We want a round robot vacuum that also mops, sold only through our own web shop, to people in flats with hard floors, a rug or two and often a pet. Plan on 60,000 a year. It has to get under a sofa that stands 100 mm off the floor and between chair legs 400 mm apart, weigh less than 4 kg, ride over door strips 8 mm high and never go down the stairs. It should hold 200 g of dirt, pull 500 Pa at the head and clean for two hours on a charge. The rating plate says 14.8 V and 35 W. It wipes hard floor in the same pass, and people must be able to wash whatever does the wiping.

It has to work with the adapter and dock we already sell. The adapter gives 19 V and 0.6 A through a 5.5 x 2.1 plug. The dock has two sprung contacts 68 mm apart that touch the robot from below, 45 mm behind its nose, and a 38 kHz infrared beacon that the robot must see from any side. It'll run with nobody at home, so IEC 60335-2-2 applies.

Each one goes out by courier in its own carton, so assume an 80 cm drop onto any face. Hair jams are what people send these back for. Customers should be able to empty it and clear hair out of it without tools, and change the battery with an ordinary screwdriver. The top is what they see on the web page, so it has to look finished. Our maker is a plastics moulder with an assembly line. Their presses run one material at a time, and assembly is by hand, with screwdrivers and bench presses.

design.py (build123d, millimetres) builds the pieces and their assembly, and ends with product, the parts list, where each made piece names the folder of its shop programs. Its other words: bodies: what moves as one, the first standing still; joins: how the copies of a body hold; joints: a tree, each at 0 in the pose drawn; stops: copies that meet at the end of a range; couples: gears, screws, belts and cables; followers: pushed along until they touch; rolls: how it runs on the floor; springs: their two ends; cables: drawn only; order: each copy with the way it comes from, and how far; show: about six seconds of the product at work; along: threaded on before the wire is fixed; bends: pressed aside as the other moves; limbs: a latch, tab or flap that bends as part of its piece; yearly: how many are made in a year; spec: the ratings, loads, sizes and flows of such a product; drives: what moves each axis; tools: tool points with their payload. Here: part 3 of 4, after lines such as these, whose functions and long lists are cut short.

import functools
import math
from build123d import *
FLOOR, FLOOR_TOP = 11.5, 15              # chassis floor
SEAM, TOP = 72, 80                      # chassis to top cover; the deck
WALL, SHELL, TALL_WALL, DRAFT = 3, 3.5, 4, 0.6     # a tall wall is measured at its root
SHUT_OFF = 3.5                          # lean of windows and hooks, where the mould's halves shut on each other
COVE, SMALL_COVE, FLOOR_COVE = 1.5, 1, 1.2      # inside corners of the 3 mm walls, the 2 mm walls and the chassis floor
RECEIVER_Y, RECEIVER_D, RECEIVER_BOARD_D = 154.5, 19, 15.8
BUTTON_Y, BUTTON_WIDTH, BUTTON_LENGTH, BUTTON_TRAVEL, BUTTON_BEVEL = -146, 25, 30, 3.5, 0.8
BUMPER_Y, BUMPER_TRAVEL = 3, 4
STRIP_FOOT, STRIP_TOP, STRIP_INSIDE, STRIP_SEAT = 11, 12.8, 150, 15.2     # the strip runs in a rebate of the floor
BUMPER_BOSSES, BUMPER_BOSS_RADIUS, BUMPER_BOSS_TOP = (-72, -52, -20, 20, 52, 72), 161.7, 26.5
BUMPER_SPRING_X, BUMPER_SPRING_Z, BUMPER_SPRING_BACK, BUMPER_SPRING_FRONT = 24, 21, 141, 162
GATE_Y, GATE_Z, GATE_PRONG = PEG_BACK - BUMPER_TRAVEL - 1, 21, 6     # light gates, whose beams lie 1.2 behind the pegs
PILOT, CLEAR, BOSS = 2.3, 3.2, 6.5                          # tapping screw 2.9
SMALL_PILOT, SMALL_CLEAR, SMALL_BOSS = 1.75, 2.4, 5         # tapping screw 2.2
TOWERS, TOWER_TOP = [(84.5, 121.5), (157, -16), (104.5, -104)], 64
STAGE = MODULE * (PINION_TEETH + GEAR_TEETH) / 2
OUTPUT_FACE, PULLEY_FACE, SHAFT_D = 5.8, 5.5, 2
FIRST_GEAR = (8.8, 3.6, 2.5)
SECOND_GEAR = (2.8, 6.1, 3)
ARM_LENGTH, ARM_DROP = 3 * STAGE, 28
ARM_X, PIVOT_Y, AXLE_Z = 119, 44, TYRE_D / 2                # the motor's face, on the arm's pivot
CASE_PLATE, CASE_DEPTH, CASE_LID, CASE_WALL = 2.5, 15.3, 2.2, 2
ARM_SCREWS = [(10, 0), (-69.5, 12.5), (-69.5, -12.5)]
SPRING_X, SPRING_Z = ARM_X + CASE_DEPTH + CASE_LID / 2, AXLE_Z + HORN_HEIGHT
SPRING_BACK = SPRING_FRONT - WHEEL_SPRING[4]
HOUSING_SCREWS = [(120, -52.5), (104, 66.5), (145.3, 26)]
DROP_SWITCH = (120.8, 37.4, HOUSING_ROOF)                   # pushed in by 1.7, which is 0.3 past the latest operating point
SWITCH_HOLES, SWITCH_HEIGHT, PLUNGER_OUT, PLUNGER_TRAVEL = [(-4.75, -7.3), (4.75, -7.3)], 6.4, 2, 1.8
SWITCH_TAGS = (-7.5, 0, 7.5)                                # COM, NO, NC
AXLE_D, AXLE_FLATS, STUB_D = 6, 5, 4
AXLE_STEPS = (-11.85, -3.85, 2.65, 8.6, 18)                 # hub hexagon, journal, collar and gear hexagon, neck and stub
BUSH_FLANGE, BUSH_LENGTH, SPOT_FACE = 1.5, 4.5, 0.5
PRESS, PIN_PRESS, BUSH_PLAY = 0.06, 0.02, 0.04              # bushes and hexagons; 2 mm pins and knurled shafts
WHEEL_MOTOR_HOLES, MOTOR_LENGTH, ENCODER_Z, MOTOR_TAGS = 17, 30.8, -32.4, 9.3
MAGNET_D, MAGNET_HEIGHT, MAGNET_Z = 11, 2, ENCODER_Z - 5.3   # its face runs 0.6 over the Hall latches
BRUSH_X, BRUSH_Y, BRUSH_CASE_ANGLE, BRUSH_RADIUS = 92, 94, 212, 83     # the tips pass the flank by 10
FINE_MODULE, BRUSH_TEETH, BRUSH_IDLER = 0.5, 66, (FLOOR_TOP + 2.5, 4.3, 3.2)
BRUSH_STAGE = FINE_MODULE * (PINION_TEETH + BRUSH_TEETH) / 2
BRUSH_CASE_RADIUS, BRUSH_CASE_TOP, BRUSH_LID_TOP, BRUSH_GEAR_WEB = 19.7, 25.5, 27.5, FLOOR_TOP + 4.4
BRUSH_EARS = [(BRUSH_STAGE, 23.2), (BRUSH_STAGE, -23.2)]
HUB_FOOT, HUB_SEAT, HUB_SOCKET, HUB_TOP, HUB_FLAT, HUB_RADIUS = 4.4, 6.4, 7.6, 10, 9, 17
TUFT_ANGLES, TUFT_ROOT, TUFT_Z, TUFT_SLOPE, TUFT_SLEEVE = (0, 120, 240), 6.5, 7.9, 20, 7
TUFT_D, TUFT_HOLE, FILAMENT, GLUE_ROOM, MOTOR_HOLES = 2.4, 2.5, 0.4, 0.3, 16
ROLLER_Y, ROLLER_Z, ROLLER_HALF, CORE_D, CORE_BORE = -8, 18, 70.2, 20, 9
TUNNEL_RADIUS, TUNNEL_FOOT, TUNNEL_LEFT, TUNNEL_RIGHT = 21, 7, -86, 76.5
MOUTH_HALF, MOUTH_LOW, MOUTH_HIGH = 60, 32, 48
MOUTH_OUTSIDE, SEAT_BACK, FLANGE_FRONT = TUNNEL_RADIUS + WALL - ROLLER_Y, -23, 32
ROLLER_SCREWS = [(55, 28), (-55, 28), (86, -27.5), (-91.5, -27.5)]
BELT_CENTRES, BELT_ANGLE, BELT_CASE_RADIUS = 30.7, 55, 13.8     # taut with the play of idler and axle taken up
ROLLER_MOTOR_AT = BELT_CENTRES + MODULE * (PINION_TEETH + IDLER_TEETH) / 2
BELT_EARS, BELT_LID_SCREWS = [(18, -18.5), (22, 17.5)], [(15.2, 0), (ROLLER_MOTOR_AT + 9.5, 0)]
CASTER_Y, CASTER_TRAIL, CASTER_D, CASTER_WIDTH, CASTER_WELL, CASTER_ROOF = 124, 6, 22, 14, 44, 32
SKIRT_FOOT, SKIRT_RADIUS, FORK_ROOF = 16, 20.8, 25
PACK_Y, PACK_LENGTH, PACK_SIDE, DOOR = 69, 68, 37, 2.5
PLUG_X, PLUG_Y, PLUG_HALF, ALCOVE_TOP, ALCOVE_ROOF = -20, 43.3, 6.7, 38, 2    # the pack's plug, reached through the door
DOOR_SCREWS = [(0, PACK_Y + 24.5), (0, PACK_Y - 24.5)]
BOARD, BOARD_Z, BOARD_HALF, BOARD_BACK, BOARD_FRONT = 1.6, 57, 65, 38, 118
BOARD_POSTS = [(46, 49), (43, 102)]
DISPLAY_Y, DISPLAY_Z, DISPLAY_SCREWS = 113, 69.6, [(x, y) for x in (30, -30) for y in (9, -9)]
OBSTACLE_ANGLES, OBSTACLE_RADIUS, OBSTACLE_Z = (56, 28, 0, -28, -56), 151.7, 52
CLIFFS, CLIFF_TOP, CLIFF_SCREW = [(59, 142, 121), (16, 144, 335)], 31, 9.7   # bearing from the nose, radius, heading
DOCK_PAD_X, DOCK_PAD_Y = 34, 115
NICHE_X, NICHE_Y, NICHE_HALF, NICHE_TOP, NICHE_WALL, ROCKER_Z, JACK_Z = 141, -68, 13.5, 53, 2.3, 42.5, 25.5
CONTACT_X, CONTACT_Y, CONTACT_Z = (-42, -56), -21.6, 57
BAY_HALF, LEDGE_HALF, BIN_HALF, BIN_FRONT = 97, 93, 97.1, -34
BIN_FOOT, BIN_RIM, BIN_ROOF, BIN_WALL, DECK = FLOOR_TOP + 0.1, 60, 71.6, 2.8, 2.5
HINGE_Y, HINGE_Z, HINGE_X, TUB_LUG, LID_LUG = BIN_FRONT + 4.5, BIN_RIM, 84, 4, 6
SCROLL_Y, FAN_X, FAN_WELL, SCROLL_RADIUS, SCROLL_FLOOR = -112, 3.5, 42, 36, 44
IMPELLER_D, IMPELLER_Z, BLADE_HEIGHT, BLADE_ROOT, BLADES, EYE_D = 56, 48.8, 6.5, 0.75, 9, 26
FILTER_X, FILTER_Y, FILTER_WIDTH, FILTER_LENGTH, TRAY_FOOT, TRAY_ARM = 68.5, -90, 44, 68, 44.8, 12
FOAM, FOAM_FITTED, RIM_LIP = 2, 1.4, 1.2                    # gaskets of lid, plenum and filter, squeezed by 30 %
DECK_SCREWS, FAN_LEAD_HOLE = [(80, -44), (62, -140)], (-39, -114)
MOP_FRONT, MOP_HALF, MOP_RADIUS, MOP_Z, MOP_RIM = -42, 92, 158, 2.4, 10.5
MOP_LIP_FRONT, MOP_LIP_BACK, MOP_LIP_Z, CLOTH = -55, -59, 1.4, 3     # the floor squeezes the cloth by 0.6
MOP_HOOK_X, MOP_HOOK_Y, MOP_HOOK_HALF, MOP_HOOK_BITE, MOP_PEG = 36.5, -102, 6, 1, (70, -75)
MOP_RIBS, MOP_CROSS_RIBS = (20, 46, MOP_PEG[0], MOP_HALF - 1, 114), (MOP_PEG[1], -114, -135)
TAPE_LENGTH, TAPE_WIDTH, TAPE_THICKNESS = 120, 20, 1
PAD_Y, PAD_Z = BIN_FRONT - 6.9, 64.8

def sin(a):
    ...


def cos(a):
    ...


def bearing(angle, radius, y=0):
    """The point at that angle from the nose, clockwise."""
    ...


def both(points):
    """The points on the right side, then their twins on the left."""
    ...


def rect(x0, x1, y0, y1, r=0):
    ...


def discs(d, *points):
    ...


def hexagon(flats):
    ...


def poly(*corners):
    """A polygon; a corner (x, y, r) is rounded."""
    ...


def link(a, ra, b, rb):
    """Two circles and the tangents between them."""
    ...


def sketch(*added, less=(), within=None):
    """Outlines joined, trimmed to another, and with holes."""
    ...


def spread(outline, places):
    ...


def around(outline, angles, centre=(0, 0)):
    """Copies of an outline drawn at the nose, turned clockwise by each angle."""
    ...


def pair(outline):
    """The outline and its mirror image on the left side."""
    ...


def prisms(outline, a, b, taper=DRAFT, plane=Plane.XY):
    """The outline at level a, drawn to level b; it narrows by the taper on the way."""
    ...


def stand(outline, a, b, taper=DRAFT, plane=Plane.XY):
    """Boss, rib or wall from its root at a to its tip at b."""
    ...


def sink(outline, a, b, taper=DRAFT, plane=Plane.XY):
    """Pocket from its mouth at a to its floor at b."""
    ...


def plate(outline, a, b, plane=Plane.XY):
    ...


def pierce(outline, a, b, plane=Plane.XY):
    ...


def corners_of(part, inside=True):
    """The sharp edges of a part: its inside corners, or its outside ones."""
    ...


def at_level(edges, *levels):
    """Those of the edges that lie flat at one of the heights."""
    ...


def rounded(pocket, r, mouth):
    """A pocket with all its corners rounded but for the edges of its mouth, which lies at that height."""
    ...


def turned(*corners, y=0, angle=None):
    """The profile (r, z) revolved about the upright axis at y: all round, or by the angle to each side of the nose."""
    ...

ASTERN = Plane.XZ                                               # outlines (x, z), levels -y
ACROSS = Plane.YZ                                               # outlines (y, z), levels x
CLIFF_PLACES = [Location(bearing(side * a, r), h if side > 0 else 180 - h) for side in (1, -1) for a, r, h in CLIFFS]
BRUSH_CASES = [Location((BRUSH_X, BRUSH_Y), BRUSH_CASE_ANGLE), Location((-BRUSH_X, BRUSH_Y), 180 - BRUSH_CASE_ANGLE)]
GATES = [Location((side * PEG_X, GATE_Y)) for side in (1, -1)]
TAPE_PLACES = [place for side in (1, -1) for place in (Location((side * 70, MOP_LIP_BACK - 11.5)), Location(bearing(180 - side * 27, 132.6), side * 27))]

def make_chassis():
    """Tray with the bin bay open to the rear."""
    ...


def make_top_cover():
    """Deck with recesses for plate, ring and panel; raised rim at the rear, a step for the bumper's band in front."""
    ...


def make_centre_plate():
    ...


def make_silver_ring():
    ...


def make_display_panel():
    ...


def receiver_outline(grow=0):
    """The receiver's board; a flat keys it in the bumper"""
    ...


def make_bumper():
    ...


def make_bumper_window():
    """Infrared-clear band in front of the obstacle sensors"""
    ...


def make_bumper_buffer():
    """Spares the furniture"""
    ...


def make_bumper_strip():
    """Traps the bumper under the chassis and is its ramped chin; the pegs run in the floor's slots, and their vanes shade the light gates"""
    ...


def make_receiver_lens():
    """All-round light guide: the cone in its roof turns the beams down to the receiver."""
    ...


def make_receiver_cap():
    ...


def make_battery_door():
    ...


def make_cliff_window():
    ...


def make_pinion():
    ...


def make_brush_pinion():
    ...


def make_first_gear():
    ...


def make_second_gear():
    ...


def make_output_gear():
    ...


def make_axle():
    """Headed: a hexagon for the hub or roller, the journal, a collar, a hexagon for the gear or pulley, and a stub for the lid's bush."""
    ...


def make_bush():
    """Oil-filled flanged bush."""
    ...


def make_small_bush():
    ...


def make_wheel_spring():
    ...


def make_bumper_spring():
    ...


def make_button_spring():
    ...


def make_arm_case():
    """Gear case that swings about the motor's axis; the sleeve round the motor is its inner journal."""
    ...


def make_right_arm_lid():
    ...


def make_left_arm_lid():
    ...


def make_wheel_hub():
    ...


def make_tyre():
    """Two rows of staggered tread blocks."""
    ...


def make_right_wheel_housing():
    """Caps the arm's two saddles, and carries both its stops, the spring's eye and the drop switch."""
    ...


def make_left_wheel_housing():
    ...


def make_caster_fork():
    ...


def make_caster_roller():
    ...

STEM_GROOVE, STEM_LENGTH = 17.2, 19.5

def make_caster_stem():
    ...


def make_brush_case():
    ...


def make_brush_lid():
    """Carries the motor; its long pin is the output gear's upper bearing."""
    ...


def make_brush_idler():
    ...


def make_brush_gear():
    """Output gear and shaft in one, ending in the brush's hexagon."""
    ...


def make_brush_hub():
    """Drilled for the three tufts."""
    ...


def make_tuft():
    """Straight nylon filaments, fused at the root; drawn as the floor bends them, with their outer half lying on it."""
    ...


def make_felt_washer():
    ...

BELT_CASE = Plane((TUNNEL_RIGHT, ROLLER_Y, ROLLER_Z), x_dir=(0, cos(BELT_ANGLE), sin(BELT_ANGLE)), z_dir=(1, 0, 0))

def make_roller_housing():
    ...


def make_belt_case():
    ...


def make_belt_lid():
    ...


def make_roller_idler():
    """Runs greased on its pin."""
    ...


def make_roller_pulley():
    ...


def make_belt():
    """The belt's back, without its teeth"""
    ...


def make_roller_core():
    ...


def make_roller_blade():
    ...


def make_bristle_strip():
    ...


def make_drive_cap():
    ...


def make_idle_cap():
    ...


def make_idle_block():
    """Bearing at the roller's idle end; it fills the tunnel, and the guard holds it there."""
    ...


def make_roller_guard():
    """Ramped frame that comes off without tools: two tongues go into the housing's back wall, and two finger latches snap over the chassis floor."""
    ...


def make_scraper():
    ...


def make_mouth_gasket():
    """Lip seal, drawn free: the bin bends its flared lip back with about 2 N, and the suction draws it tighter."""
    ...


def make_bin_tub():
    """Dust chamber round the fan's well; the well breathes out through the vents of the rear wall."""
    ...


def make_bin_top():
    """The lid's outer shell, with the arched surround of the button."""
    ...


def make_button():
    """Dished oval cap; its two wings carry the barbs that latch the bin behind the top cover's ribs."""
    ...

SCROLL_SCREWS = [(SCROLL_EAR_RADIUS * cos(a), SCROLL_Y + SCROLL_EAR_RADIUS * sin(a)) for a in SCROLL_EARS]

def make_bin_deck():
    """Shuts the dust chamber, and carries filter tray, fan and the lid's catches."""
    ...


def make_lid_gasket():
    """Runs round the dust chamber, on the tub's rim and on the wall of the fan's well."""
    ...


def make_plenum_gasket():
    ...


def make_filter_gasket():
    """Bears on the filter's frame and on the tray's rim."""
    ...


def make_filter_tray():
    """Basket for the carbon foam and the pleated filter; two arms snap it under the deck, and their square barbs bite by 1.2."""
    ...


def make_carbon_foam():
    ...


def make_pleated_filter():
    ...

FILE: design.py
def make_inlet_flap():
    with BuildPart() as p:
        plate(rect(-MOUTH_HALF - 2, MOUTH_HALF + 2, 0, MOUTH_HIGH - MOUTH_LOW + 9, 1), 0, 0.5)
    return p.part


def scroll_outlet():
    return prisms(poly((0, SCROLL_Y), (-45, SCROLL_Y - 35), (-20, SCROLL_Y - 60), (20, SCROLL_Y - 60)), BIN_RIM, SCROLL_FLOOR + 2, SHUT_OFF)


def make_fan_scroll():
    """The impeller stands off centre in it, so that the passage widens to the outlet at the rear."""
    centre, fan = (0, SCROLL_Y), (FAN_X, SCROLL_Y)
    with BuildPart() as p:
        stand(discs(2 * SCROLL_RADIUS, centre), BIN_RIM, SCROLL_FLOOR, 1)
        fillet(at_level(p.edges(), SCROLL_FLOOR), SMALL_COVE + 2)
        plate(sketch(*[link(at, 2.6, centre, 2.6) for at in SCROLL_SCREWS]), BIN_RIM - 2, BIN_RIM)
        sink(discs(2 * SCROLL_RADIUS - 4, centre), BIN_RIM, SCROLL_FLOOR + 2, 1)
        fillet(at_level(p.edges(), SCROLL_FLOOR + 2), SMALL_COVE)
        add(scroll_outlet(), mode=Mode.SUBTRACT)
        pierce(discs(SMALL_CLEAR, *SCROLL_SCREWS), BIN_RIM - 2, BIN_RIM)
        pierce(sketch(discs(8.2, fan), discs(2.8, (FAN_X, SCROLL_Y + MOTOR_HOLES / 2), (FAN_X, SCROLL_Y - MOTOR_HOLES / 2))), SCROLL_FLOOR, SCROLL_FLOOR + 2)
    return p.part


def make_impeller():
    """Back plate with backward-curved blades; it turns anticlockwise seen from above."""
    r = IMPELLER_D / 2
    with BuildPart() as p:
        add(turned((0, -1.5), (3, -1.5), (3, 0), (r + 2, 0), (r + 2, 1.5), (4.5, 1.5), (2.4, 5), (0, 5)))
        with BuildSketch(mode=Mode.PRIVATE) as blade:
            with BuildLine():
                back = ThreePointArc(bearing(0, 13), bearing(33, 21), bearing(54, r - 0.1))
                face = ThreePointArc(bearing(7, 12.6), bearing(38.5, 20.8), bearing(58, r - 0.2))
                Line(back @ 0, face @ 0)
                Line(back @ 1, face @ 1)
            make_face()
        stand(around(blade.sketch, [360 * k / BLADES for k in range(BLADES)]), 1.5, 1.5 + BLADE_HEIGHT)
        fillet(corners_of(p.part), BLADE_ROOT)
        pierce(sketch(discs(2 * IMPELLER_D), less=discs(IMPELLER_D)), 0, BLADE_HEIGHT)
        pierce(discs(SHAFT_D), -1.5, 5)
    return p.part


def make_impeller_shroud():
    """Its rim locates on the blade tips, and its neck runs round the deck's inlet ring."""
    r, eye = IMPELLER_D / 2, EYE_D / 2
    with BuildPart() as p:
        add(turned((eye, 0), (r, 0), (r, -0.8), (r + 1, -0.8), (r + 1, 1.2), (eye + 3, 1.2), (eye + 3, 2.6), (eye + 1.8, 2.6), (eye + 1.8, 0.9), (eye, 0.9)))
    return p.part


# ================================================================ mop
def mop_outline(inset=0, front=MOP_FRONT):
    with BuildSketch() as s:
        Circle(MOP_RADIUS - inset)
        add(rect(-200, 200, -200, front - inset), mode=Mode.INTERSECT)
        fillet([v for v in s.vertices() if abs(v.X) > 1], 6 - inset)
    return s.sketch


def mop_nose(rise=0):
    """The room under the plate's ramped nose, which leads a sill down to the lip ahead of the cloth."""
    toe = MOP_RIM - 0.8 + rise
    return prisms(poly((MOP_LIP_FRONT, MOP_LIP_Z + rise), (MOP_FRONT, toe), (0, toe), (0, -20), (MOP_LIP_FRONT, -20)), -200, 200, 0, ACROSS)


def tape_outlines(grow=0):
    return spread(rect(-TAPE_LENGTH / 2 - grow, TAPE_LENGTH / 2 + grow, -TAPE_WIDTH / 2 - grow, TAPE_WIDTH / 2 + grow), TAPE_PLACES)


def mop_cells(inset=0, less=()):
    """The cells between the plate's rim and its ribs; corners too small to core are left solid."""
    half = 0.9 + inset
    grid = [*[pair(rect(x - half, x + half, -200 if x < MOP_PEG[0] else MOP_CROSS_RIBS[-1], 0)) for x in MOP_RIBS],
            *[rect(-200, 200, y - half, y + half) for y in MOP_CROSS_RIBS]]
    return sketch(*[cell for cell in sketch(mop_outline(WALL + inset), less=[*grid, *less]).faces() if cell.area > 50])


def make_mop_plate():
    """Ribbed tray under the bin that backs the whole cloth; the tapes lie sunk along its edges. Two pegs locate it and two hooks snap into the bin's floor."""
    top, floor, recess = MOP_Z + WALL, BIN_FOOT + BIN_WALL, MOP_Z + 2 * TAPE_THICKNESS
    with BuildPart() as p:
        stand(mop_outline(), top, MOP_LIP_Z)
        pierce(rect(-200, 200, -200, MOP_LIP_BACK), MOP_LIP_Z, MOP_Z)
        stand(mop_outline(), top, BIN_FOOT)
        sink(pair(rect(MOP_HALF - 0.1, 200, -200, 0)), BIN_FOOT, MOP_RIM)
        # rounded cells, whose floor follows the nose, and is sunk to the wall beside the tapes
        backing, ramp = recess + 2.2, mop_nose(WALL)
        add([rounded(cell.cut(*ramp), SMALL_COVE, BIN_FOOT) for cell in prisms(mop_cells(), BIN_FOOT, backing)], mode=Mode.SUBTRACT)
        beside = mop_cells(COVE, [tape_outlines(2), rect(-200, 200, MOP_LIP_FRONT + 2.5, 0), rect(-200, 200, -200, MOP_CROSS_RIBS[-1])])
        add([rounded(cell, SMALL_COVE, backing) for cell in prisms(beside, backing, top)], mode=Mode.SUBTRACT)
        stand(discs(4.2, *both([MOP_PEG])), top, floor + 1.5)
        add(mop_nose(), mode=Mode.SUBTRACT)
        pierce(tape_outlines(0.1), MOP_Z, recess)
        # the hooks' backs stand at 50 degrees: they let go at a pull of about 13 N on a wing
        x, crest = MOP_HOOK_X, MOP_HOOK_X + 0.1 + MOP_HOOK_BITE
        hook = poly((x - 3, top), (x - 3, top - 1), (x - 0.15, top - 1), (x - 0.15, top), (x, floor - 0.05), (crest, floor + 0.85), (crest, floor + 1.2), (x - 0.3, floor + 3.6),
                    (x - 1, floor + 3.6), (x - 1.75, top, SMALL_COVE))
        with BuildPart():
            plate(pair(hook), -MOP_HOOK_Y - 10, -MOP_HOOK_Y + 10, ASTERN)
            add(prisms(rect(-50, 50, MOP_HOOK_Y - MOP_HOOK_HALF, MOP_HOOK_Y + MOP_HOOK_HALF), top, TOP, SHUT_OFF), mode=Mode.INTERSECT)
        pierce(pair(rect(x - 0.15, x + 3, MOP_HOOK_Y - MOP_HOOK_HALF, MOP_HOOK_Y + MOP_HOOK_HALF)), MOP_Z, top)
    return p.part


def make_mop_cloth():
    """Microfibre pad, drawn at its free thickness; its leading edge lies behind the plate's lip."""
    with BuildPart() as p:
        plate(mop_outline(0, MOP_LIP_BACK - 0.3), 0, CLOTH)
    return p.part


def make_tape():
    """One side of a hook-and-loop fastener."""
    with BuildPart() as p:
        plate(rect(-TAPE_LENGTH / 2, TAPE_LENGTH / 2, -TAPE_WIDTH / 2, TAPE_WIDTH / 2), 0, TAPE_THICKNESS)
    return p.part


# ================================================================ contacts
#             thickness, width, hole at, radius, [straight, bend, straight, ...]
DOCK_PAD = (0.4, 12, 16, 0.5, [22, 90, 7])
BIN_PAD = (0.4, 8, 5, 0.5, [11.5, 90, 5])
SPRING_CONTACT = (0.2, 6, 6, 1.3, [10, 56, 11.4, 70, 2.5])
CONTACT_PRELOAD = 12                                        # degrees by which the bin's pad pushes the leaf back: 2 at its tip, 1.5 on the barbs


def strip(thickness, width, hole, radius, path):
    """A strip that lies on z = 0, runs along +y past its screw hole at the origin, and bends up."""
    at, heading, under, over = Vector(-hole, 0), 0, [], []
    for k, step in enumerate(path):
        up = lambda a: Vector(-sin(a), cos(a))
        if k % 2:
            centre = at + up(heading) * (radius + thickness)
            arc = lambda r: Edge.make_three_point_arc(*[centre - up(heading + step * f) * r for f in (0, 0.5, 1)])
            under, over = under + [arc(radius + thickness)], over + [arc(radius)]
            heading += step
            at = centre - up(heading) * (radius + thickness)
        else:
            end = at + Vector(cos(heading), sin(heading)) * step
            under, over = under + [Edge.make_line(at, end)], over + [Edge.make_line(at + up(heading) * thickness, end + up(heading) * thickness)]
            at = end
    ends = [Edge.make_line(under[k] @ t, over[k] @ t) for k, t in ((0, 0), (-1, 1))]
    with BuildPart() as p:
        plate(Face(Wire(under + over + ends)), -width / 2, width / 2, ACROSS)
        pierce(discs(SMALL_CLEAR), 0, thickness)
    return p.part


def make_dock_pad():
    return strip(*DOCK_PAD)


def make_bin_pad():
    return strip(*BIN_PAD)


def make_spring_contact():
    return strip(*SPRING_CONTACT)


# ================================================================ boards
def board(outline, holes=None, thickness=BOARD):
    with BuildPart() as p:
        plate(outline, 0, thickness)
        if holes:
            pierce(holes, 0, thickness)
    return p.part


def make_main_board():
    return board(rect(-BOARD_HALF, BOARD_HALF, BOARD_BACK, BOARD_FRONT, 3), discs(CLEAR, *both(BOARD_POSTS)))

DISPLAY_SIZE, OBSTACLE_SIZE, CLIFF_SIZE = (-35, 35, -14, 14), (-11, 11, 0, SEAM - OBSTACLE_Z - 0.1), (-6.5, 21, -5, 5)
ENCODER_D, ENCODER_BORE, TAG_HOLE = 27, 4, 1.8


def make_display_board():
    return board(rect(*DISPLAY_SIZE, 2), discs(SMALL_CLEAR, *DISPLAY_SCREWS))


def make_obstacle_board():
    return board(rect(*OBSTACLE_SIZE, 1))


def make_cliff_board():
    return board(rect(*CLIFF_SIZE, 1), discs(SMALL_CLEAR, (CLIFF_SCREW, 0)))


def make_encoder_board():
    return board(discs(ENCODER_D), sketch(discs(ENCODER_BORE), discs(TAG_HOLE, (MOTOR_TAGS, 0), (-MOTOR_TAGS, 0))))


def make_receiver_board():
    return board(receiver_outline(), thickness=1)


# ================================================================ bought parts
def motor(d, length, boss, holes, thread, tags):
    """Can with its face on z = 0, two tapped holes, and two solder tags at the back."""
    with BuildPart() as p:
        add(turned((1.02, -length - 1.5), (3.5, -length - 1.5), (3.5, -length), (d / 2, -length, 0.5), (d / 2, 0, 1), (boss / 2, 0), (boss / 2, 1.8), (1.02, 1.8)))
        pierce(discs(thread, (0, holes / 2), (0, -holes / 2)), 0, -3.5)
        plate(pair(rect(tags - 0.25, tags + 0.25, -0.8, 0.8)), -length, -length - 4)
    return p.part


def pin(d, a, b):
    with BuildPart() as p:
        plate(discs(d), a, b)
        chamfer(p.edges().filter_by(GeomType.CIRCLE), d / 10)
    return p.part


def shaft(a, b, seat=4, d=SHAFT_D, press=PIN_PRESS, tail=0):
    """Shaft or pin with a straight knurl where it is pressed in; drawn at the knurl's mean diameter, without the ridges that cut in"""
    r, knurl = d / 2, (d + press) / 2
    start = [(knurl, a + 0.2), (knurl, a + tail - 0.1), (r, a + tail)] if tail else [(r, a + 0.2)]
    with BuildPart() as p:
        add(turned((0, a), (r - 0.2, a), *start, (r, b - seat), (knurl, b - seat + 0.1), (knurl, b - 0.2), (r - 0.2, b), (0, b)))
    return p.part


def screw(d, length, head, height, point):
    """Pan head with a cross recess; the head bears on z = 0."""
    with BuildPart() as p:
        add(turned((0, -length), (d / 10 if point > d / 2 else d / 2 - point, -length), (d / 2, point - length), (d / 2, 0), (head / 2, 0), (head / 2, height, height / 2), (0, height)))
        sink(sketch(rect(-head / 4, head / 4, -d / 9, d / 9), rect(-d / 9, d / 9, -head / 4, head / 4)), height, height / 2, 0)
    return p.part


def tapping(d, length):
    return screw(d, length, *{2.9: (5.5, 2.4), 2.2: (4.2, 1.8)}[d], 0.8 * d)


def machine_screw(d, length):
    return screw(d, length, *{3: (5.6, 2.4), 2.5: (5, 2.1), 2: (4, 1.6)}[d], 0.12 * d)


def make_encoder_magnet():
    with BuildPart() as p:
        plate(sketch(discs(MAGNET_D), less=discs(SHAFT_D)), 0, MAGNET_HEIGHT)
    return p.part


def make_switch():
    """Subminiature microswitch lying on its side, with the plunger's face on y = 0."""
    with BuildPart() as p:
        plate(sketch(rect(-9.9, 9.9, -10.2, 0), less=discs(2.35, *SWITCH_HOLES)), 0, SWITCH_HEIGHT)
        plate(sketch(*[rect(x - 0.25, x + 0.25, -13, -10) for x in SWITCH_TAGS]), 2.2, 4.2)
        pierce(rect(-1.55, 1.55, -3.5, 0), 1.65, 4.75)
    return p.part


def make_plunger():
    with BuildPart() as p:
        plate(poly((-1.5, -1.5), (1.5, -1.5), (1.5, PLUNGER_OUT, 1), (-1.5, PLUNGER_OUT, 1)), 1.7, 4.7)
    return p.part


def make_gate():
    """Slotted photo-interrupter on the microswitch's hole pattern; the slot's floor lies on y = 0, and the leads leave from its top."""
    with BuildPart() as p:
        plate(sketch(rect(-7, 7, -10.2, GATE_PRONG), less=[rect(-2.5, 2.5, 0, GATE_PRONG), discs(2.35, *SWITCH_HOLES)]), 0, SWITCH_HEIGHT)
    return p.part


def make_battery():
    """Four 18650 cells in a sleeve, with the protection board at one end."""
    with BuildPart() as p:
        plate(rect(-PACK_SIDE / 2, PACK_SIDE / 2, 0, PACK_SIDE, 9.2), -PACK_LENGTH / 2, PACK_LENGTH / 2, ACROSS)
        fillet(corners_of(p.part, inside=False), 1)
    return p.part


def make_battery_socket():
    """Panel socket: its flange lies on z = 0, and two barbs catch under the panel."""
    with BuildPart() as p:
        plate(rect(-PLUG_HALF, PLUG_HALF, -3, 3), -9, 4)
        plate(rect(-PLUG_HALF - 1.3, PLUG_HALF + 1.3, -3.8, 3.8), 0, 1.2)
        plate(pair(poly((PLUG_HALF - 0.05, -ALCOVE_ROOF - 0.05), (PLUG_HALF + 0.65, -ALCOVE_ROOF - 0.05), (PLUG_HALF - 0.05, -ALCOVE_ROOF - 2.6))), -1.5, 1.5, ASTERN)
        pierce(rect(0.9 - PLUG_HALF, PLUG_HALF - 0.9, -2.1, 2.1), -9, -2)
        pierce(rect(-1.6, 1.6, 0, 4), -7, -4.5)
    return p.part


def make_battery_plug():
    """Ends the pack's lead; its latch catches in the socket's window."""
    with BuildPart() as p:
        plate(rect(-PLUG_HALF, PLUG_HALF, -3, 3), -17, -9)
        plate(rect(1 - PLUG_HALF, PLUG_HALF - 1, -2, 2), -9, -2.2)
        plate(poly((1.9, -6.95), (2.6, -6.95), (1.9, -4.8)), -1.5, 1.5, ACROSS)
    return p.part


def make_rocker():
    with BuildPart() as p:
        plate(rect(-9.5, 9.5, -6.35, 6.35), -11, 0)
        plate(rect(-10.5, 10.5, -7.5, 7.5), 0, 2)
        plate(poly((-8.3, 2), (8.3, 2), (8.3, 5.1), (0, 3.1), (-8.3, 2.2)), -5, 5, ASTERN)
        plate(pair(rect(3.1, 3.9, -2.4, 2.4)), -17.1, -11)
    return p.part


def make_jack():
    with BuildPart() as p:
        add(turned((0, -13), (3.25, -13), (3.25, -8), (4, -8), (4, 0), (5, 0), (5, 2), (2.85, 2), (2.85, -7), (1.05, -7), (1.05, 1), (0, 1)))
    return p.part


def make_jack_nut():
    with BuildPart() as p:
        plate(sketch(hexagon(13), less=discs(8)), 0, 4)
    return p.part


def make_clip():
    with BuildPart() as p:
        plate(sketch(discs(7), less=[discs(3.2), poly((1, 1.25), (4, 2.2), (4, -2.2), (1, -1.25))]), 0, 0.6)
    return p.part


# ================================================================ places
def at(x, y, z, turn=0):
    return Location((x, y, z), (0, 0, turn))


def lift(z):
    return Location((0, 0, z))


HOME, FLIP, FORWARD = Location(), Location((0, 0, 0), (0, 180, 0)), Location((0, 0, 0), (-90, 0, 0))
SIDES = {"right": 1, "left": -1}
ARMS = [Plane((s * ARM_X, PIVOT_Y, AXLE_Z), x_dir=(0, 1, 0), z_dir=(s, 0, 0)).location for s in SIDES.values()]
AXLES = [arm * at(-ARM_LENGTH, 0, 0) for arm in ARMS]
BELT = BELT_CASE.location
ROLLER_MOTOR = BELT * at(ROLLER_MOTOR_AT, 0, 0)
BRUSH_MOTORS = [case * at(2 * BRUSH_STAGE, 0, BRUSH_LID_TOP) * FLIP for case in BRUSH_CASES]
FAN_MOTOR = at(FAN_X, SCROLL_Y, SCROLL_FLOOR)
DROP_SWITCHES = [at(s * DROP_SWITCH[0], *DROP_SWITCH[1:]) for s in SIDES.values()]
BUMP_GATES = [place * lift(GATE_Z) for place in GATES]
ENCODERS = [arm * lift(ENCODER_Z) * FLIP * at(0, 0, 0, 90 - 90 * s) for arm, s in zip(ARMS, SIDES.values())]
OBSTACLES = [at(0, 0, OBSTACLE_Z, -a) * at(0, OBSTACLE_RADIUS, 0) * FORWARD * at(0, 0, 0, 180) for a in OBSTACLE_ANGLES]
PANEL_PARTS = [ACROSS.location * at(NICHE_Y, z, NICHE_X) for z in (ROCKER_Z, JACK_Z)]
BRUSH_MOTOR_LENGTH, ROLLER_MOTOR_LENGTH, FAN_MOTOR_LENGTH = 19.5, 47, 20
FLAP_FOOT = MOUTH_LOW - 2
FLAP = Location((0, BIN_FRONT - BIN_WALL - (BIN_RIM - FLAP_FOOT) * sin(DRAFT), FLAP_FOOT), (90 - DRAFT, 0, 0))
MOUTH_Z = (MOUTH_LOW + MOUTH_HIGH) / 2
GASKET_SEAT = Location((0, (MOUTH_Z - ROLLER_Z) * sin(DRAFT) + 0.02 - MOUTH_OUTSIDE, MOUTH_Z), (90 - DRAFT, 0, 0))
SHROUD_Z = IMPELLER_Z + 1.5 + BLADE_HEIGHT
SOCKET_SEAT = at(PLUG_X, PLUG_Y, ALCOVE_TOP + ALCOVE_ROOF)

if __name__ == "__main__":
    axle, bush, small_bush, small_pinion, tuft = make_axle(), make_bush(), make_small_bush(), make_pinion(), make_tuft()
    long_screw, short_screw, small_screw, switch_screw = tapping(2.9, 13), tapping(2.9, 9.5), tapping(2.2, 9.5), tapping(2.2, 13)
    board_screw, contact_screw = tapping(2.2, 6.5), tapping(2.2, 5)
    copies_of = lambda piece, places: [place * piece for place in places]
    from_above = lambda piece, points, z, places=(HOME,): [place * at(x, y, z) * piece for place in places for x, y in points]
    from_below = lambda piece, points, z: [at(x, y, z) * FLIP * piece for x, y in points]
    motor_holes = lambda span: [(0, span / 2), (0, -span / 2)]
    assembly = Compound(children=[
        HOME * make_chassis(),  # Chassis-1
        HOME * make_top_cover(),  # Top cover-1
        HOME * make_centre_plate(),  # Centre plate-1
        HOME * make_silver_ring(),  # Silver ring-1
        HOME * make_display_panel(),  # Display panel-1
        *from_below(long_screw, both(TOWERS), TOWER_TOP - WALL),  # Cover screw
        HOME * make_bumper(),  # Bumper-1
        HOME * make_bumper_window(),  # Bumper window-1
        HOME * make_bumper_buffer(),  # Bumper buffer-1
        HOME * make_bumper_strip(),  # Bumper strip-1
        *from_below(small_screw, [bearing(a, BUMPER_BOSS_RADIUS, BUMPER_Y) for a in BUMPER_BOSSES], STRIP_SEAT),  # Bumper screw
        *copies_of(make_bumper_spring(), [at(s * BUMPER_SPRING_X, BUMPER_SPRING_BACK, BUMPER_SPRING_Z) * FORWARD for s in SIDES.values()]),  # Bumper spring
        at(0, RECEIVER_Y, TOP - 1.5) * make_receiver_board(),  # Receiver board-1
        at(0, RECEIVER_Y, 0) * make_receiver_lens(),  # Receiver lens-1
        at(0, RECEIVER_Y, 0) * make_receiver_cap(),  # Receiver cap-1

        HOME * make_right_wheel_housing(),  # Right wheel housing-1
        HOME * make_left_wheel_housing(),  # Left wheel housing-1
        *from_above(long_screw, both(HOUSING_SCREWS), AXLE_Z + WALL),  # Housing screw
        *copies_of(make_arm_case(), ARMS),  # Arm case
        ARMS[0] * make_right_arm_lid(),  # Right arm lid-1
        ARMS[1] * make_left_arm_lid(),  # Left arm lid-1
        *from_above(small_screw, ARM_SCREWS, CASE_DEPTH + CASE_LID, ARMS),  # Arm screw
        *copies_of(motor(24.4, MOTOR_LENGTH, 6.5, WHEEL_MOTOR_HOLES, 3, MOTOR_TAGS), ARMS),  # Wheel motor
        *copies_of(shaft(MAGNET_Z, 14.9, 3.9, tail=MAGNET_HEIGHT), ARMS),  # Wheel motor shaft
        *from_above(machine_screw(3, 5), motor_holes(WHEEL_MOTOR_HOLES), CASE_PLATE - SPOT_FACE, ARMS),  # Wheel motor screw
        *copies_of(make_encoder_board(), ENCODERS),  # Encoder board
        *copies_of(make_encoder_magnet(), [arm * lift(MAGNET_Z) for arm in ARMS]),  # Encoder magnet
        *copies_of(small_pinion, [arm * lift(11) for arm in ARMS] + [ROLLER_MOTOR * lift(8.3)]),  # Pinion
        *from_above(make_first_gear(), [(-STAGE, 0)], FIRST_GEAR[0], ARMS),  # First gear
        *from_above(make_second_gear(), [(-2 * STAGE, 0)], SECOND_GEAR[0], ARMS),  # Second gear
        *from_above(make_output_gear(), [(0, 0)], AXLE_STEPS[2], AXLES),  # Output gear
        *copies_of(pin(2, 0, 16), [arm * at(-k * STAGE, 0, 0.9) for arm in ARMS for k in (1, 2)] + [BELT * at(BELT_CENTRES, 0, 0.9)]),  # Gear pin
        *copies_of(axle, AXLES + [BELT]),  # Axle
        *copies_of(bush, [place * lift(CASE_PLATE - BUSH_FLANGE) * FLIP for place in AXLES + [BELT]]),  # Bush
        *from_above(small_bush, [(0, 0)], CASE_DEPTH - 1, AXLES + [BELT]),  # Small bush
        *copies_of(make_wheel_hub(), AXLES),  # Wheel hub
        *copies_of(make_tyre(), AXLES),  # Tyre
        *copies_of(machine_screw(3, 8), [place * lift(AXLE_STEPS[0] - 2.2) * FLIP for place in AXLES]),  # Hub screw
        *copies_of(make_wheel_spring(), [at(s * SPRING_X, SPRING_BACK, SPRING_Z) * FORWARD for s in SIDES.values()]),  # Wheel spring
        *copies_of(make_switch(), DROP_SWITCHES),  # Microswitch
        *copies_of(make_plunger(), DROP_SWITCHES),  # Plunger
        *copies_of(make_gate(), BUMP_GATES),  # Light gate
        *copies_of(switch_screw, [place * at(*SWITCH_HOLES[k != 0], SWITCH_HEIGHT) for k, place in enumerate(DROP_SWITCHES + BUMP_GATES)]),  # Switch screw

        at(0, CASTER_Y, CASTER_ROOF - 0.5) * small_bush,  # Small bush-4
        at(0, CASTER_Y, 0) * make_caster_fork(),  # Caster fork-1
        at(0, CASTER_Y, FORK_ROOF) * make_caster_stem(),  # Caster stem-1
        at(0, CASTER_Y, FORK_ROOF + STEM_GROOVE) * make_clip(),  # Caster clip-1
        at(0, CASTER_Y - CASTER_TRAIL, CASTER_D / 2) * ACROSS.location * make_caster_roller(),  # Caster roller-1
        at(-10, CASTER_Y - CASTER_TRAIL, CASTER_D / 2) * ACROSS.location * shaft(0, 20, 2.6, 3, PRESS),  # Caster pin-1

        *copies_of(make_brush_case(), BRUSH_CASES),  # Brush case
        *copies_of(make_brush_lid(), BRUSH_CASES),  # Brush lid
        *from_above(long_screw, BRUSH_EARS, BRUSH_LID_TOP, BRUSH_CASES),  # Brush case screw
        *copies_of(motor(32, BRUSH_MOTOR_LENGTH, 6.5, MOTOR_HOLES, 2, MOTOR_TAGS), BRUSH_MOTORS),  # Brush motor
        *copies_of(shaft(-BRUSH_MOTOR_LENGTH - 1, 6.4), BRUSH_MOTORS),  # Brush motor shaft
        *from_above(machine_screw(2, 4), motor_holes(MOTOR_HOLES), BRUSH_LID_TOP - BRUSH_CASE_TOP, BRUSH_MOTORS),  # Brush motor screw
        *from_above(make_brush_pinion(), [(0, 0)], 2.4, BRUSH_MOTORS),  # Brush pinion
        *from_above(make_brush_idler(), [(BRUSH_STAGE, 0)], BRUSH_IDLER[0], BRUSH_CASES),  # Brush idler
        *from_above(pin(2, 0, 12), [(BRUSH_STAGE, 0)], FLOOR_TOP + 0.9, BRUSH_CASES),  # Brush pin
        *copies_of(make_brush_gear(), BRUSH_CASES),  # Brush gear
        *from_above(make_felt_washer(), [(0, 0)], HUB_TOP, BRUSH_CASES),  # Felt washer
        *copies_of(make_brush_hub(), BRUSH_CASES),  # Brush hub
        *copies_of(tuft, [case * at(0, 0, 0, a) for case in BRUSH_CASES for a in TUFT_ANGLES]),  # Tuft
        *from_below(board_screw, both([(BRUSH_X, BRUSH_Y)]), HUB_SEAT),  # Brush screw

        HOME * make_roller_housing(),  # Roller housing-1
        *from_below(short_screw, ROLLER_SCREWS, FLOOR),  # Roller housing screw
        GASKET_SEAT * make_mouth_gasket(),  # Mouth gasket-1
        BELT * make_belt_case(),  # Belt case-1
        BELT * make_belt_lid(),  # Belt lid-1
        *from_above(small_screw, BELT_EARS, CASE_PLATE, [BELT]),  # Belt case screw
        *from_above(small_screw, BELT_LID_SCREWS, CASE_DEPTH + CASE_LID, [BELT]),  # Belt lid screw
        ROLLER_MOTOR * motor(27.7, ROLLER_MOTOR_LENGTH, 10, MOTOR_HOLES, 2.5, MOTOR_TAGS),  # Roller motor-1
        ROLLER_MOTOR * shaft(-ROLLER_MOTOR_LENGTH - 1, 12.3),  # Roller motor shaft-1
        *from_above(machine_screw(2.5, 5), motor_holes(MOTOR_HOLES), CASE_PLATE, [ROLLER_MOTOR]),  # Roller motor screw
        BELT * at(BELT_CENTRES, 0, 2.85) * make_roller_idler(),  # Roller idler-1
        BELT * lift(AXLE_STEPS[2]) * make_roller_pulley(),  # Roller pulley-1
        BELT * lift(3.9) * make_belt(),  # Belt-1
        BELT * lift(-TUNNEL_RIGHT) * make_roller_core(),  # Roller core-1
        *copies_of(make_roller_blade(), [BELT * at(0, 0, -TUNNEL_RIGHT, a) for a in (0, 180)]),  # Roller blade
        *copies_of(make_bristle_strip(), [BELT * at(0, 0, -TUNNEL_RIGHT, a) for a in (90, 270)]),  # Bristle strip
        BELT * lift(ROLLER_HALF - TUNNEL_RIGHT) * make_drive_cap(),  # Drive cap-1
        BELT * lift(-ROLLER_HALF - TUNNEL_RIGHT) * FLIP * make_idle_cap(),  # Idle cap-1
        at(-ROLLER_HALF - 5.5, ROLLER_Y, ROLLER_Z) * ACROSS.location * shaft(0, 12, 6.5, STUB_D, PRESS),  # Roller pin-1
        at(-ROLLER_HALF - 0.5, ROLLER_Y, ROLLER_Z) * ACROSS.location * FLIP * make_idle_block(),  # Idle block-1
        at(-ROLLER_HALF - 0.2, ROLLER_Y, ROLLER_Z) * ACROSS.location * FLIP * small_bush,  # Small bush-5
        HOME * make_roller_guard(),  # Roller guard-1
        HOME * make_scraper(),  # Scraper-1

        at(0, PACK_Y, FLOOR + DOOR) * make_battery(),  # Battery pack-1
        SOCKET_SEAT * make_battery_socket(),  # Battery socket-1
        SOCKET_SEAT * make_battery_plug(),  # Battery plug-1
        HOME * make_battery_door(),  # Battery door-1
        *from_below(short_screw, DOOR_SCREWS, FLOOR),  # Door screw
        lift(BOARD_Z) * make_main_board(),  # Main board-1
        *from_above(short_screw, both(BOARD_POSTS), BOARD_Z + BOARD),  # Board screw
        at(0, DISPLAY_Y, DISPLAY_Z) * make_display_board(),  # Display board-1
        *from_below(board_screw, [(x, DISPLAY_Y + y) for x, y in DISPLAY_SCREWS], DISPLAY_Z),  # Display screw
        *copies_of(make_obstacle_board(), OBSTACLES),  # Obstacle board
        *from_above(make_cliff_board(), [(0, 0)], CLIFF_TOP, CLIFF_PLACES),  # Cliff board
        *from_above(board_screw, [(CLIFF_SCREW, 0)], CLIFF_TOP + BOARD, CLIFF_PLACES),  # Cliff screw
        *from_above(make_cliff_window(), [(0, 0)], FLOOR, CLIFF_PLACES),  # Cliff window
        PANEL_PARTS[0] * make_rocker(),  # Main switch-1
        PANEL_PARTS[1] * make_jack(),  # Charging jack-1
        PANEL_PARTS[1] * at(0, 0, -6.25, 90) * make_jack_nut(),  # Jack nut-1
        *copies_of(make_dock_pad(), [at(s * DOCK_PAD_X, DOCK_PAD_Y, FLOOR - DOCK_PAD[0], 180) for s in SIDES.values()]),  # Dock pad
        *from_below(board_screw, both([(DOCK_PAD_X, DOCK_PAD_Y)]), FLOOR - DOCK_PAD[0]),  # Dock pad screw
        *copies_of(make_spring_contact(), [at(x, CONTACT_Y, CONTACT_Z, 180) for x in CONTACT_X]),  # Spring contact
        *from_above(contact_screw, [(x, CONTACT_Y) for x in CONTACT_X], CONTACT_Z + SPRING_CONTACT[0]),  # Contact screw

        HOME * make_bin_tub(),  # Bin tub-1
        FLAP * make_inlet_flap(),  # Inlet flap-1
        *copies_of(shaft(-LID_LUG - TUB_LUG, TUB_LUG, TUB_LUG), [at(s * HINGE_X, HINGE_Y, HINGE_Z, 90 - 90 * s) * ACROSS.location for s in SIDES.values()]),  # Hinge pin
        HOME * make_bin_top(),  # Bin top-1
        HOME * make_bin_deck(),  # Bin deck-1
        *from_below(short_screw, both(DECK_SCREWS), BIN_RIM),  # Deck screw
        HOME * make_button(),  # Button-1
        at(0, BUTTON_Y, BIN_RIM + DECK) * make_button_spring(),  # Button spring-1
        *from_above(make_bin_pad(), [(x, PAD_Y) for x in CONTACT_X], PAD_Z),  # Bin pad
        *from_below(contact_screw, [(x, PAD_Y) for x in CONTACT_X], PAD_Z),  # Bin pad screw
        at(FILTER_X, FILTER_Y, 0) * make_filter_tray(),  # Filter tray-1
        at(FILTER_X, FILTER_Y, TRAY_FOOT + 1.6) * make_carbon_foam(),  # Carbon foam-1
        at(FILTER_X, FILTER_Y, BIN_RIM - FOAM_FITTED - 10) * make_pleated_filter(),  # Pleated filter-1
        at(FILTER_X, FILTER_Y, BIN_RIM - FOAM) * make_filter_gasket(),  # Filter gasket-1
        lift(BIN_RIM - FOAM) * make_lid_gasket(),  # Lid gasket-1
        lift(BIN_RIM + DECK) * make_plenum_gasket(),  # Plenum gasket-1
        HOME * make_fan_scroll(),  # Fan scroll-1
        *from_below(board_screw, SCROLL_SCREWS, BIN_RIM - 2),  # Scroll screw
        FAN_MOTOR * motor(35, FAN_MOTOR_LENGTH, 8, MOTOR_HOLES, 2.5, MOTOR_TAGS),  # Fan motor-1
        FAN_MOTOR * shaft(-FAN_MOTOR_LENGTH - 1, 9.8, 6.5),  # Fan motor shaft-1
        *from_above(machine_screw(2.5, 5), motor_holes(MOTOR_HOLES), 2, [FAN_MOTOR]),  # Fan motor screw
        at(FAN_X, SCROLL_Y, IMPELLER_Z) * make_impeller(),  # Impeller-1
        at(FAN_X, SCROLL_Y, SHROUD_Z) * make_impeller_shroud(),  # Impeller shroud-1
        HOME * make_mop_plate(),  # Mop plate-1
        *from_above(make_tape(), [(0, 0)], MOP_Z + TAPE_THICKNESS, TAPE_PLACES),  # Hook tape
        *from_above(make_tape(), [(0, 0)], MOP_Z, TAPE_PLACES),  # Loop tape
        HOME * make_mop_cloth(),  # Mop cloth-1
    ])


# ================================================================ wiring
# A socket: the middle of its pin row on its board, its turn, its pitch, and its nets from pin 1 on. A negative pitch: it stands on the board's back.
EDGE_X, FRONT_ROW, BACK_ROW, POWER_ROW = BOARD_HALF - 4.5, BOARD_FRONT - 6.3, BOARD_BACK + 3.6, BOARD_BACK + 13
PAD_LEVEL, SIDE_ENTRY, POWER_ENTRY = BOARD_Z + BOARD, BOARD_Z + 4, BOARD_Z + 6.5
SH, ZH, PH, VH = 1, 1.5, 2, 3.96                            # JST series: SH and ZH bear 1 A, PH 2 A, VH 10 A
SENSOR, RECEIVER, MOTOR, PAD_PAIR = ("PULSE", "OUT", "GND"), ("+3V3", "OUT", "GND"), ("VBAT", "M-"), ("DOCK", "GND")
WHEEL, DISPLAY, PACK = ("M+", "A", "+3V3", "GND", "B", "M-"), ("+3V3", "GND", "KEY", "LAMP1", "LAMP2", "LAMP3"), ("PACK", "NTC", "GND")
# The main board's sockets; those of the front row open forward, those of the power row backward.
# The drop switches have the only three-pole ZH sockets, with the middle pole empty: their plugs fit no socket that carries a supply.
SOCKETS = {"battery": (PLUG_X, POWER_ROW, 0, VH, PACK), "switch": (-33, POWER_ROW, 0, VH, ("VBAT", "FUSED")), "roller": (14, POWER_ROW, 0, VH, ("M+", "M-")),
           "jack": (EDGE_X, 45.6, 90, ZH, ("JACK", "GND")), "fan": (-53, BACK_ROW, 180, PH, MOTOR), "display": (0, 92, 0, PH, DISPLAY),
           "centre obstacle": (0, FRONT_ROW, 180, PH, SENSOR), "receiver": (-12, FRONT_ROW, 180, PH, (*RECEIVER, None))}     # an empty pole keeps the sensors' plugs out
for side, s in SIDES.items():
    edge = {"wheel": (60.5, WHEEL), "brush": (82, MOTOR), "side cliff": (92, SENSOR), "side obstacle": (103, SENSOR)}
    front = {"front obstacle": (58, SENSOR), "front cliff": (47, SENSOR), "bump": (35, SENSOR), "dock": (21, PAD_PAIR)}
    SOCKETS |= {f"{side} {name}": (s * EDGE_X, y, 90, PH, nets) for name, (y, nets) in edge.items()}
    SOCKETS[f"{side} drop"] = (s * EDGE_X, 73, 90, ZH, ("OUT", None, "GND"))
    SOCKETS |= {f"{side} {name}": (s * x, FRONT_ROW, 180, PH, nets) for name, (x, nets) in front.items()}
ENCODER_SOCKET, OBSTACLE_SOCKET, CLIFF_SOCKET = (0, 8, 180, PH, WHEEL), (0, 4.5, 0, -PH, SENSOR), (16.8, 0, 90, PH, SENSOR)
DISPLAY_SOCKET, RECEIVER_SOCKET = (0, -7.7, 0, PH, DISPLAY), (0, 0.8, 0, -SH, RECEIVER)
GATE_LEADS, PACK_POLES = (0, -2.5, 0, ZH, SENSOR), (0, 0, 0, VH, PACK)
COLOURS = {**dict.fromkeys(("PACK", "FUSED", "VBAT", "JACK", "DOCK", "PULSE", "M+"), "red"), "+3V3": "orange", "GND": "black", "M-": "blue", "B": "green",
           **dict.fromkeys(("OUT", "A", "NTC"), "yellow"), **dict.fromkeys(DISPLAY[2:], "grey")}


def point(place, x=0, y=0, z=0):
    return tuple((place * at(x, y, z)).position)


def pins(socket, place=HOME, z=0):
    """Where each net's pin lies."""
    x, y, turn, pitch, nets = socket
    return {net: point(place * at(x, y, z, turn), pitch * (k - (len(nets) - 1) / 2)) for k, net in enumerate(nets)}


def lead(d, colour, *corners, start="frame", rest="frame", straights=1):
    """A wire through the corners, each rounded to 3.2 diameters; its first straights belong to the body that it starts on."""
    points = [Vector(c) for c in corners]
    ways = [(b - a).normalized() for a, b in zip(points, points[1:])]
    through = [(points[0], ways[0])]
    for corner, a, b in zip(points[1:], ways, ways[1:]):
        reach = 3.2 * d * math.tan(math.radians(a.get_angle(b)) / 2)
        through += [(corner - a * reach, a), (corner + b * reach, b)]
    through.append((points[-1], ways[-1]))
    return {"d": d, "finish": f"{colour} plastic",
            "through": [[start if k < 2 * straights else rest, [round(v, 2) for v in p], [round(v, 3) for v in way]] for k, (p, way) in enumerate(through)]}


def into(socket, net, over=71):
    """The last corners of a wire: down onto the pin of its net on the main board, or level into a socket that opens to an edge."""
    x, y, _ = pins(SOCKETS[socket])[net]
    entry = {FRONT_ROW: (BOARD_FRONT + 9, SIDE_ENTRY), POWER_ROW: (BOARD_BACK - 18, POWER_ENTRY)}.get(SOCKETS[socket][1])
    return ((x, *entry), (x, y, entry[1])) if entry else ((x, y, over), (x, y, PAD_LEVEL))


def cores(d, starts, corners, socket, over=71, abreast=1, **bodies):
    """One wire for each net, from its start to the pin of the same net; they run side by side, at the first corners as they start and then as they end."""
    middle, wires = sum(map(Vector, starts.values()), Vector()) / len(starts), []
    for net, start in starts.items():
        first, last = Vector(start) - middle, Vector(pins(SOCKETS[socket])[net]) - Vector(SOCKETS[socket][:2])
        way = [Vector(c) + (first if n < abreast else last) for n, c in enumerate(corners)]
        wires.append(lead(d, COLOURS[net], start, *way, *into(socket, net, over), **bodies))
    return wires


def tags(motor_place, nets, back):
    """A motor's two tags; the first net goes to its plus tag."""
    return {net: point(motor_place, x, 0, -back) for net, x in zip(nets, (-MOTOR_TAGS, MOTOR_TAGS))}

def wiring():
    out = []
    for k, (side, s) in enumerate(SIDES.items()):
        x, y, z = point(ENCODERS[k], *ENCODER_SOCKET[:2], BOARD)
        out += cores(1.1, pins(ENCODER_SOCKET, ENCODERS[k], BOARD), [(s * 73, y, z), (s * 73, 60.5, 72)], f"{side} wheel", 72, start=f"{side} arm")
        # both drop switches lie the same way up, and close between COM and NO when their wheel drops
        for net, tag in zip(("OUT", "GND")[::s], SWITCH_TAGS):
            (x, y, z), lane = point(DROP_SWITCHES[k], tag, -12.4, 4.2), pins(SOCKETS[f"{side} drop"])[net][1]
            out.append(lead(0.9, COLOURS[net], (x, y, z), (x, y, 67), (x, lane, 67), (s * 90, lane, 71), *into(f"{side} drop", net)))
        # the left brush motor has its tags the other way round, so that both brushes sweep inward ahead of the roller
        for n, (net, tag) in enumerate(tags(BRUSH_MOTORS[k], MOTOR[::s], BRUSH_MOTOR_LENGTH + 3.3).items()):
            lane = pins(SOCKETS[f"{side} brush"])[net][1]
            out.append(lead(1.2, COLOURS[net], tag, (s * (75 + 2 * n), 74 + 9 * n, tag[2]), (s * (75 + 2 * n), lane, 71), *into(f"{side} brush", net)))
        out += cores(1, pins(GATE_LEADS, BUMP_GATES[k], SWITCH_HEIGHT), [point(BUMP_GATES[k], *GATE_LEADS[:2], 15), (s * 35, BOARD_FRONT + 9, 46)], f"{side} bump")
        for place, socket, rise, via in ((CLIFF_PLACES[2 * k], "side", 50, (s * 80, 92, 71)), (CLIFF_PLACES[2 * k + 1], "front", 45, (s * 47, BOARD_FRONT + 9, 52))):
            out += cores(1, pins(CLIFF_SOCKET, place, CLIFF_TOP + BOARD), [point(place, *CLIFF_SOCKET[:2], rise), via], f"{side} {socket} cliff")
        outer, inner = OBSTACLES[4 * k], OBSTACLES[1 + 2 * k]
        out += cores(1, pins(OBSTACLE_SOCKET, outer), [point(outer, *OBSTACLE_SOCKET[:2], -13), (s * 82, 103, 71)], f"{side} side obstacle")
        out += cores(1, pins(OBSTACLE_SOCKET, inner), [point(inner, *OBSTACLE_SOCKET[:2], -8)], f"{side} front obstacle")
        # each dock pad comes with its own lead and plug, which pass the slot in the floor
        tab = (s * DOCK_PAD_X, DOCK_PAD_Y - 6.7, FLOOR + 7.5)
        out += cores(1.2, {PAD_PAIR[k]: tab}, [(*tab[:2], 47), (s * 21, BOARD_FRONT + 9, 51)], f"{side} dock")
    out += cores(1, pins(OBSTACLE_SOCKET, OBSTACLES[2]), [point(OBSTACLES[2], *OBSTACLE_SOCKET[:2], -12)], "centre obstacle")
    # the receiver's lead has a plug at each end: it lies out through the cover's notch, and its slack reaches the bumper as that is offered up
    y, z = RECEIVER_Y - 6, TOP - 3
    out += cores(0.8, pins(RECEIVER_SOCKET, at(0, RECEIVER_Y + 2, z)), [(0, y, z), (0, y, 65), (-15, 141, 65), (-15, 141, 40), (-11, BOARD_FRONT + 9, 40)], "receiver",
                 abreast=2, start="bumper", straights=2)
    out += cores(1, pins(DISPLAY_SOCKET, at(0, DISPLAY_Y, DISPLAY_Z + 4)), [(0, 98, DISPLAY_Z + 4), (0, 90, 71.6), (0, 18, 71.6), (0, 18, 62), (0, 28, 62), (0, 35, 68)], "display", 68)
    out += cores(2, pins(PACK_POLES, SOCKET_SEAT, 4), [(PLUG_X, PLUG_Y, 50.6), (PLUG_X, BOARD_BACK - 18, 50.6)], "battery")
    # the pack's lead is drawn without the fold of slack that lets the pack hang out of its well
    out += [lead(2, COLOURS[net], (x, PACK_Y - 15.6, 16.5), (x, y, 16.5), (x, y, z)) for net, (x, y, z) in pins(PACK_POLES, SOCKET_SEAT, -17).items()]
    for net, (x, y, z) in tags(ROLLER_MOTOR, ("M-", "M+"), ROLLER_MOTOR_LENGTH + 4).items():
        entry, pin_ = into("roller", net)
        out.append(lead(1.6, COLOURS[net], (x, y, z), *([(entry[0], y, z), (entry[0], 36, POWER_ENTRY)] if net == "M-" else [(entry[0], y, z)]), pin_))
    for k, (net, tag) in enumerate(tags(FAN_MOTOR, MOTOR, FAN_MOTOR_LENGTH + 2.4).items()):
        x, tail = CONTACT_X[k], (CONTACT_Y + SPRING_CONTACT[2], CONTACT_Z + 0.8)
        out += cores(1.4, {net: (x, *tail)}, [(x, -5, tail[1]), (SOCKETS["fan"][0], 25, 71)], "fan")
        # the fan's own leads pass the deck, and end in ring lugs under the screws of the bin's pads; their slack, not drawn, lets the deck lie beside the lid while those screws are driven
        hole, detour = (FAN_LEAD_HOLE[0], FAN_LEAD_HOLE[1] + 0.7 - 1.4 * k), [(FAN_X, SCROLL_Y - 8, tag[2])] * k
        out.append(lead(1.2, COLOURS[net], (x, PAD_Y - BIN_PAD[2], PAD_Z + 0.2), (x, -60, PAD_Z + 0.2), (x, hole[1] + 8, 66.5), (*hole, 66.5), (*hole, tag[2]), *detour, tag,
                        start="bin lid", rest="bin lid"))
    # rocker and jack come with their own leads and plugs, which pass their cut-outs from outside
    for n, net in zip((-1, 1), SOCKETS["switch"][4]):
        bend, lane, across, entry = point(PANEL_PARTS[0], 3.5 * n, 0, -25), 129 - 1.2 * n, 4 - 1.2 * n, into("switch", net)
        out.append(lead(2, COLOURS[net], point(PANEL_PARTS[0], 3.5 * n, 0, -17.1), bend, (*bend[:2], 70.8), (lane, -48, 70.8), (lane, across, 70.8), (entry[0][0], across, 70.8), *entry))
    for n, net in zip((-1, 1), SOCKETS["jack"][4]):
        bend, lane, entry = point(PANEL_PARTS[1], 1.5 * n, 0, -30), 124 + n, into("jack", net, 68.5)
        out.append(lead(1, COLOURS[net], point(PANEL_PARTS[1], 1.5 * n, 0, -13), bend, (*bend[:2], 68.5), (lane, -48, 68.5), (lane, 15, 68.5), (100, entry[0][1], 68.5), *entry))
    return out


# ================================================================ product
def made(material, finish, **more):
    return {"material": material, "finish": finish, **more}


def bought(name, finish, material, grams, **more):
    return {"bought": name, "finish": finish, "material": material, "grams": grams, **more}


def motor_pieces(name, rating, grams, span, d, pitch):
    threads = [{"male": False, "d": d, "pitch": pitch, "from": [0, y, 0], "to": [0, y, -3.5]} for y in (span / 2, -span / 2)]
    rating += ", 2 mm shaft with knurled end"
    return {name: bought(rating, "zinc steel", "steel", grams - 0.8, threads=threads), f"{name} shaft": bought(rating, "steel", "steel", 0.8)}


def copies(name, *numbers):
    return [f"{name}-{n}" for n in numbers]


def up_to(name, last, first=1):
    return copies(name, *range(first, last + 1))


def put(names, way=(0, 0, 1), travel=80, **more):
    return {"put": names if isinstance(names, list) else [names], "from": [round(v, 4) for v in way], "travel": travel, **more}


def hinge(name, on, where, axis, **more):
    return {"name": name, "type": "hinge", "on": on, "moves": name, "at": [round(v, 3) for v in where], "axis": axis, **more}


def slide(name, on, where, axis, stroke, **more):
    return {**hinge(name, on, where, axis, range=stroke, **more), "type": "slide"}


def mesh(follows, drive, ratio, *between):
    return {"follows": follows, "drive": drive, "ratio": -ratio, "between": list(between)}


X, Y, Z, DOWN, BACK, LEFT = [1, 0, 0], [0, 1, 0], [0, 0, 1], [0, 0, -1], [0, -1, 0], [-1, 0, 0]
GLOSS, BLACK, SMOKED, IVORY = "#16181b paint", "#1a1b1d plastic", "#201c20 plastic", "#eeeade plastic"
SCREWS = {"TAPPING 2.9x13": ["Cover", "Housing", "Brush case"], "TAPPING 2.9x9.5": ["Roller housing", "Door", "Board", "Deck"],
          "TAPPING 2.2x9.5": ["Bumper", "Arm", "Belt case", "Belt lid"], "TAPPING 2.2x13": ["Switch"], "TAPPING 2.2x5": ["Contact", "Bin pad"],
          "TAPPING 2.2x6.5": ["Brush", "Display", "Cliff", "Dock pad", "Scroll"],
          "ISO7045 M3x5 with locking patch": ["Wheel motor"], "ISO7045 M3x8 with locking patch": ["Hub"],
          "ISO7045 M2x4 with locking patch": ["Brush motor"], "ISO7045 M2.5x5 with locking patch": ["Roller motor", "Fan motor"]}
MICROSWITCH, TAPE = "microswitch 20 x 10 x 6.4, 30 V 0.1 A, 0.5 N, pin plunger, with leads and plug", f"hook-and-loop tape {TAPE_WIDTH} x {TAPE_LENGTH}"
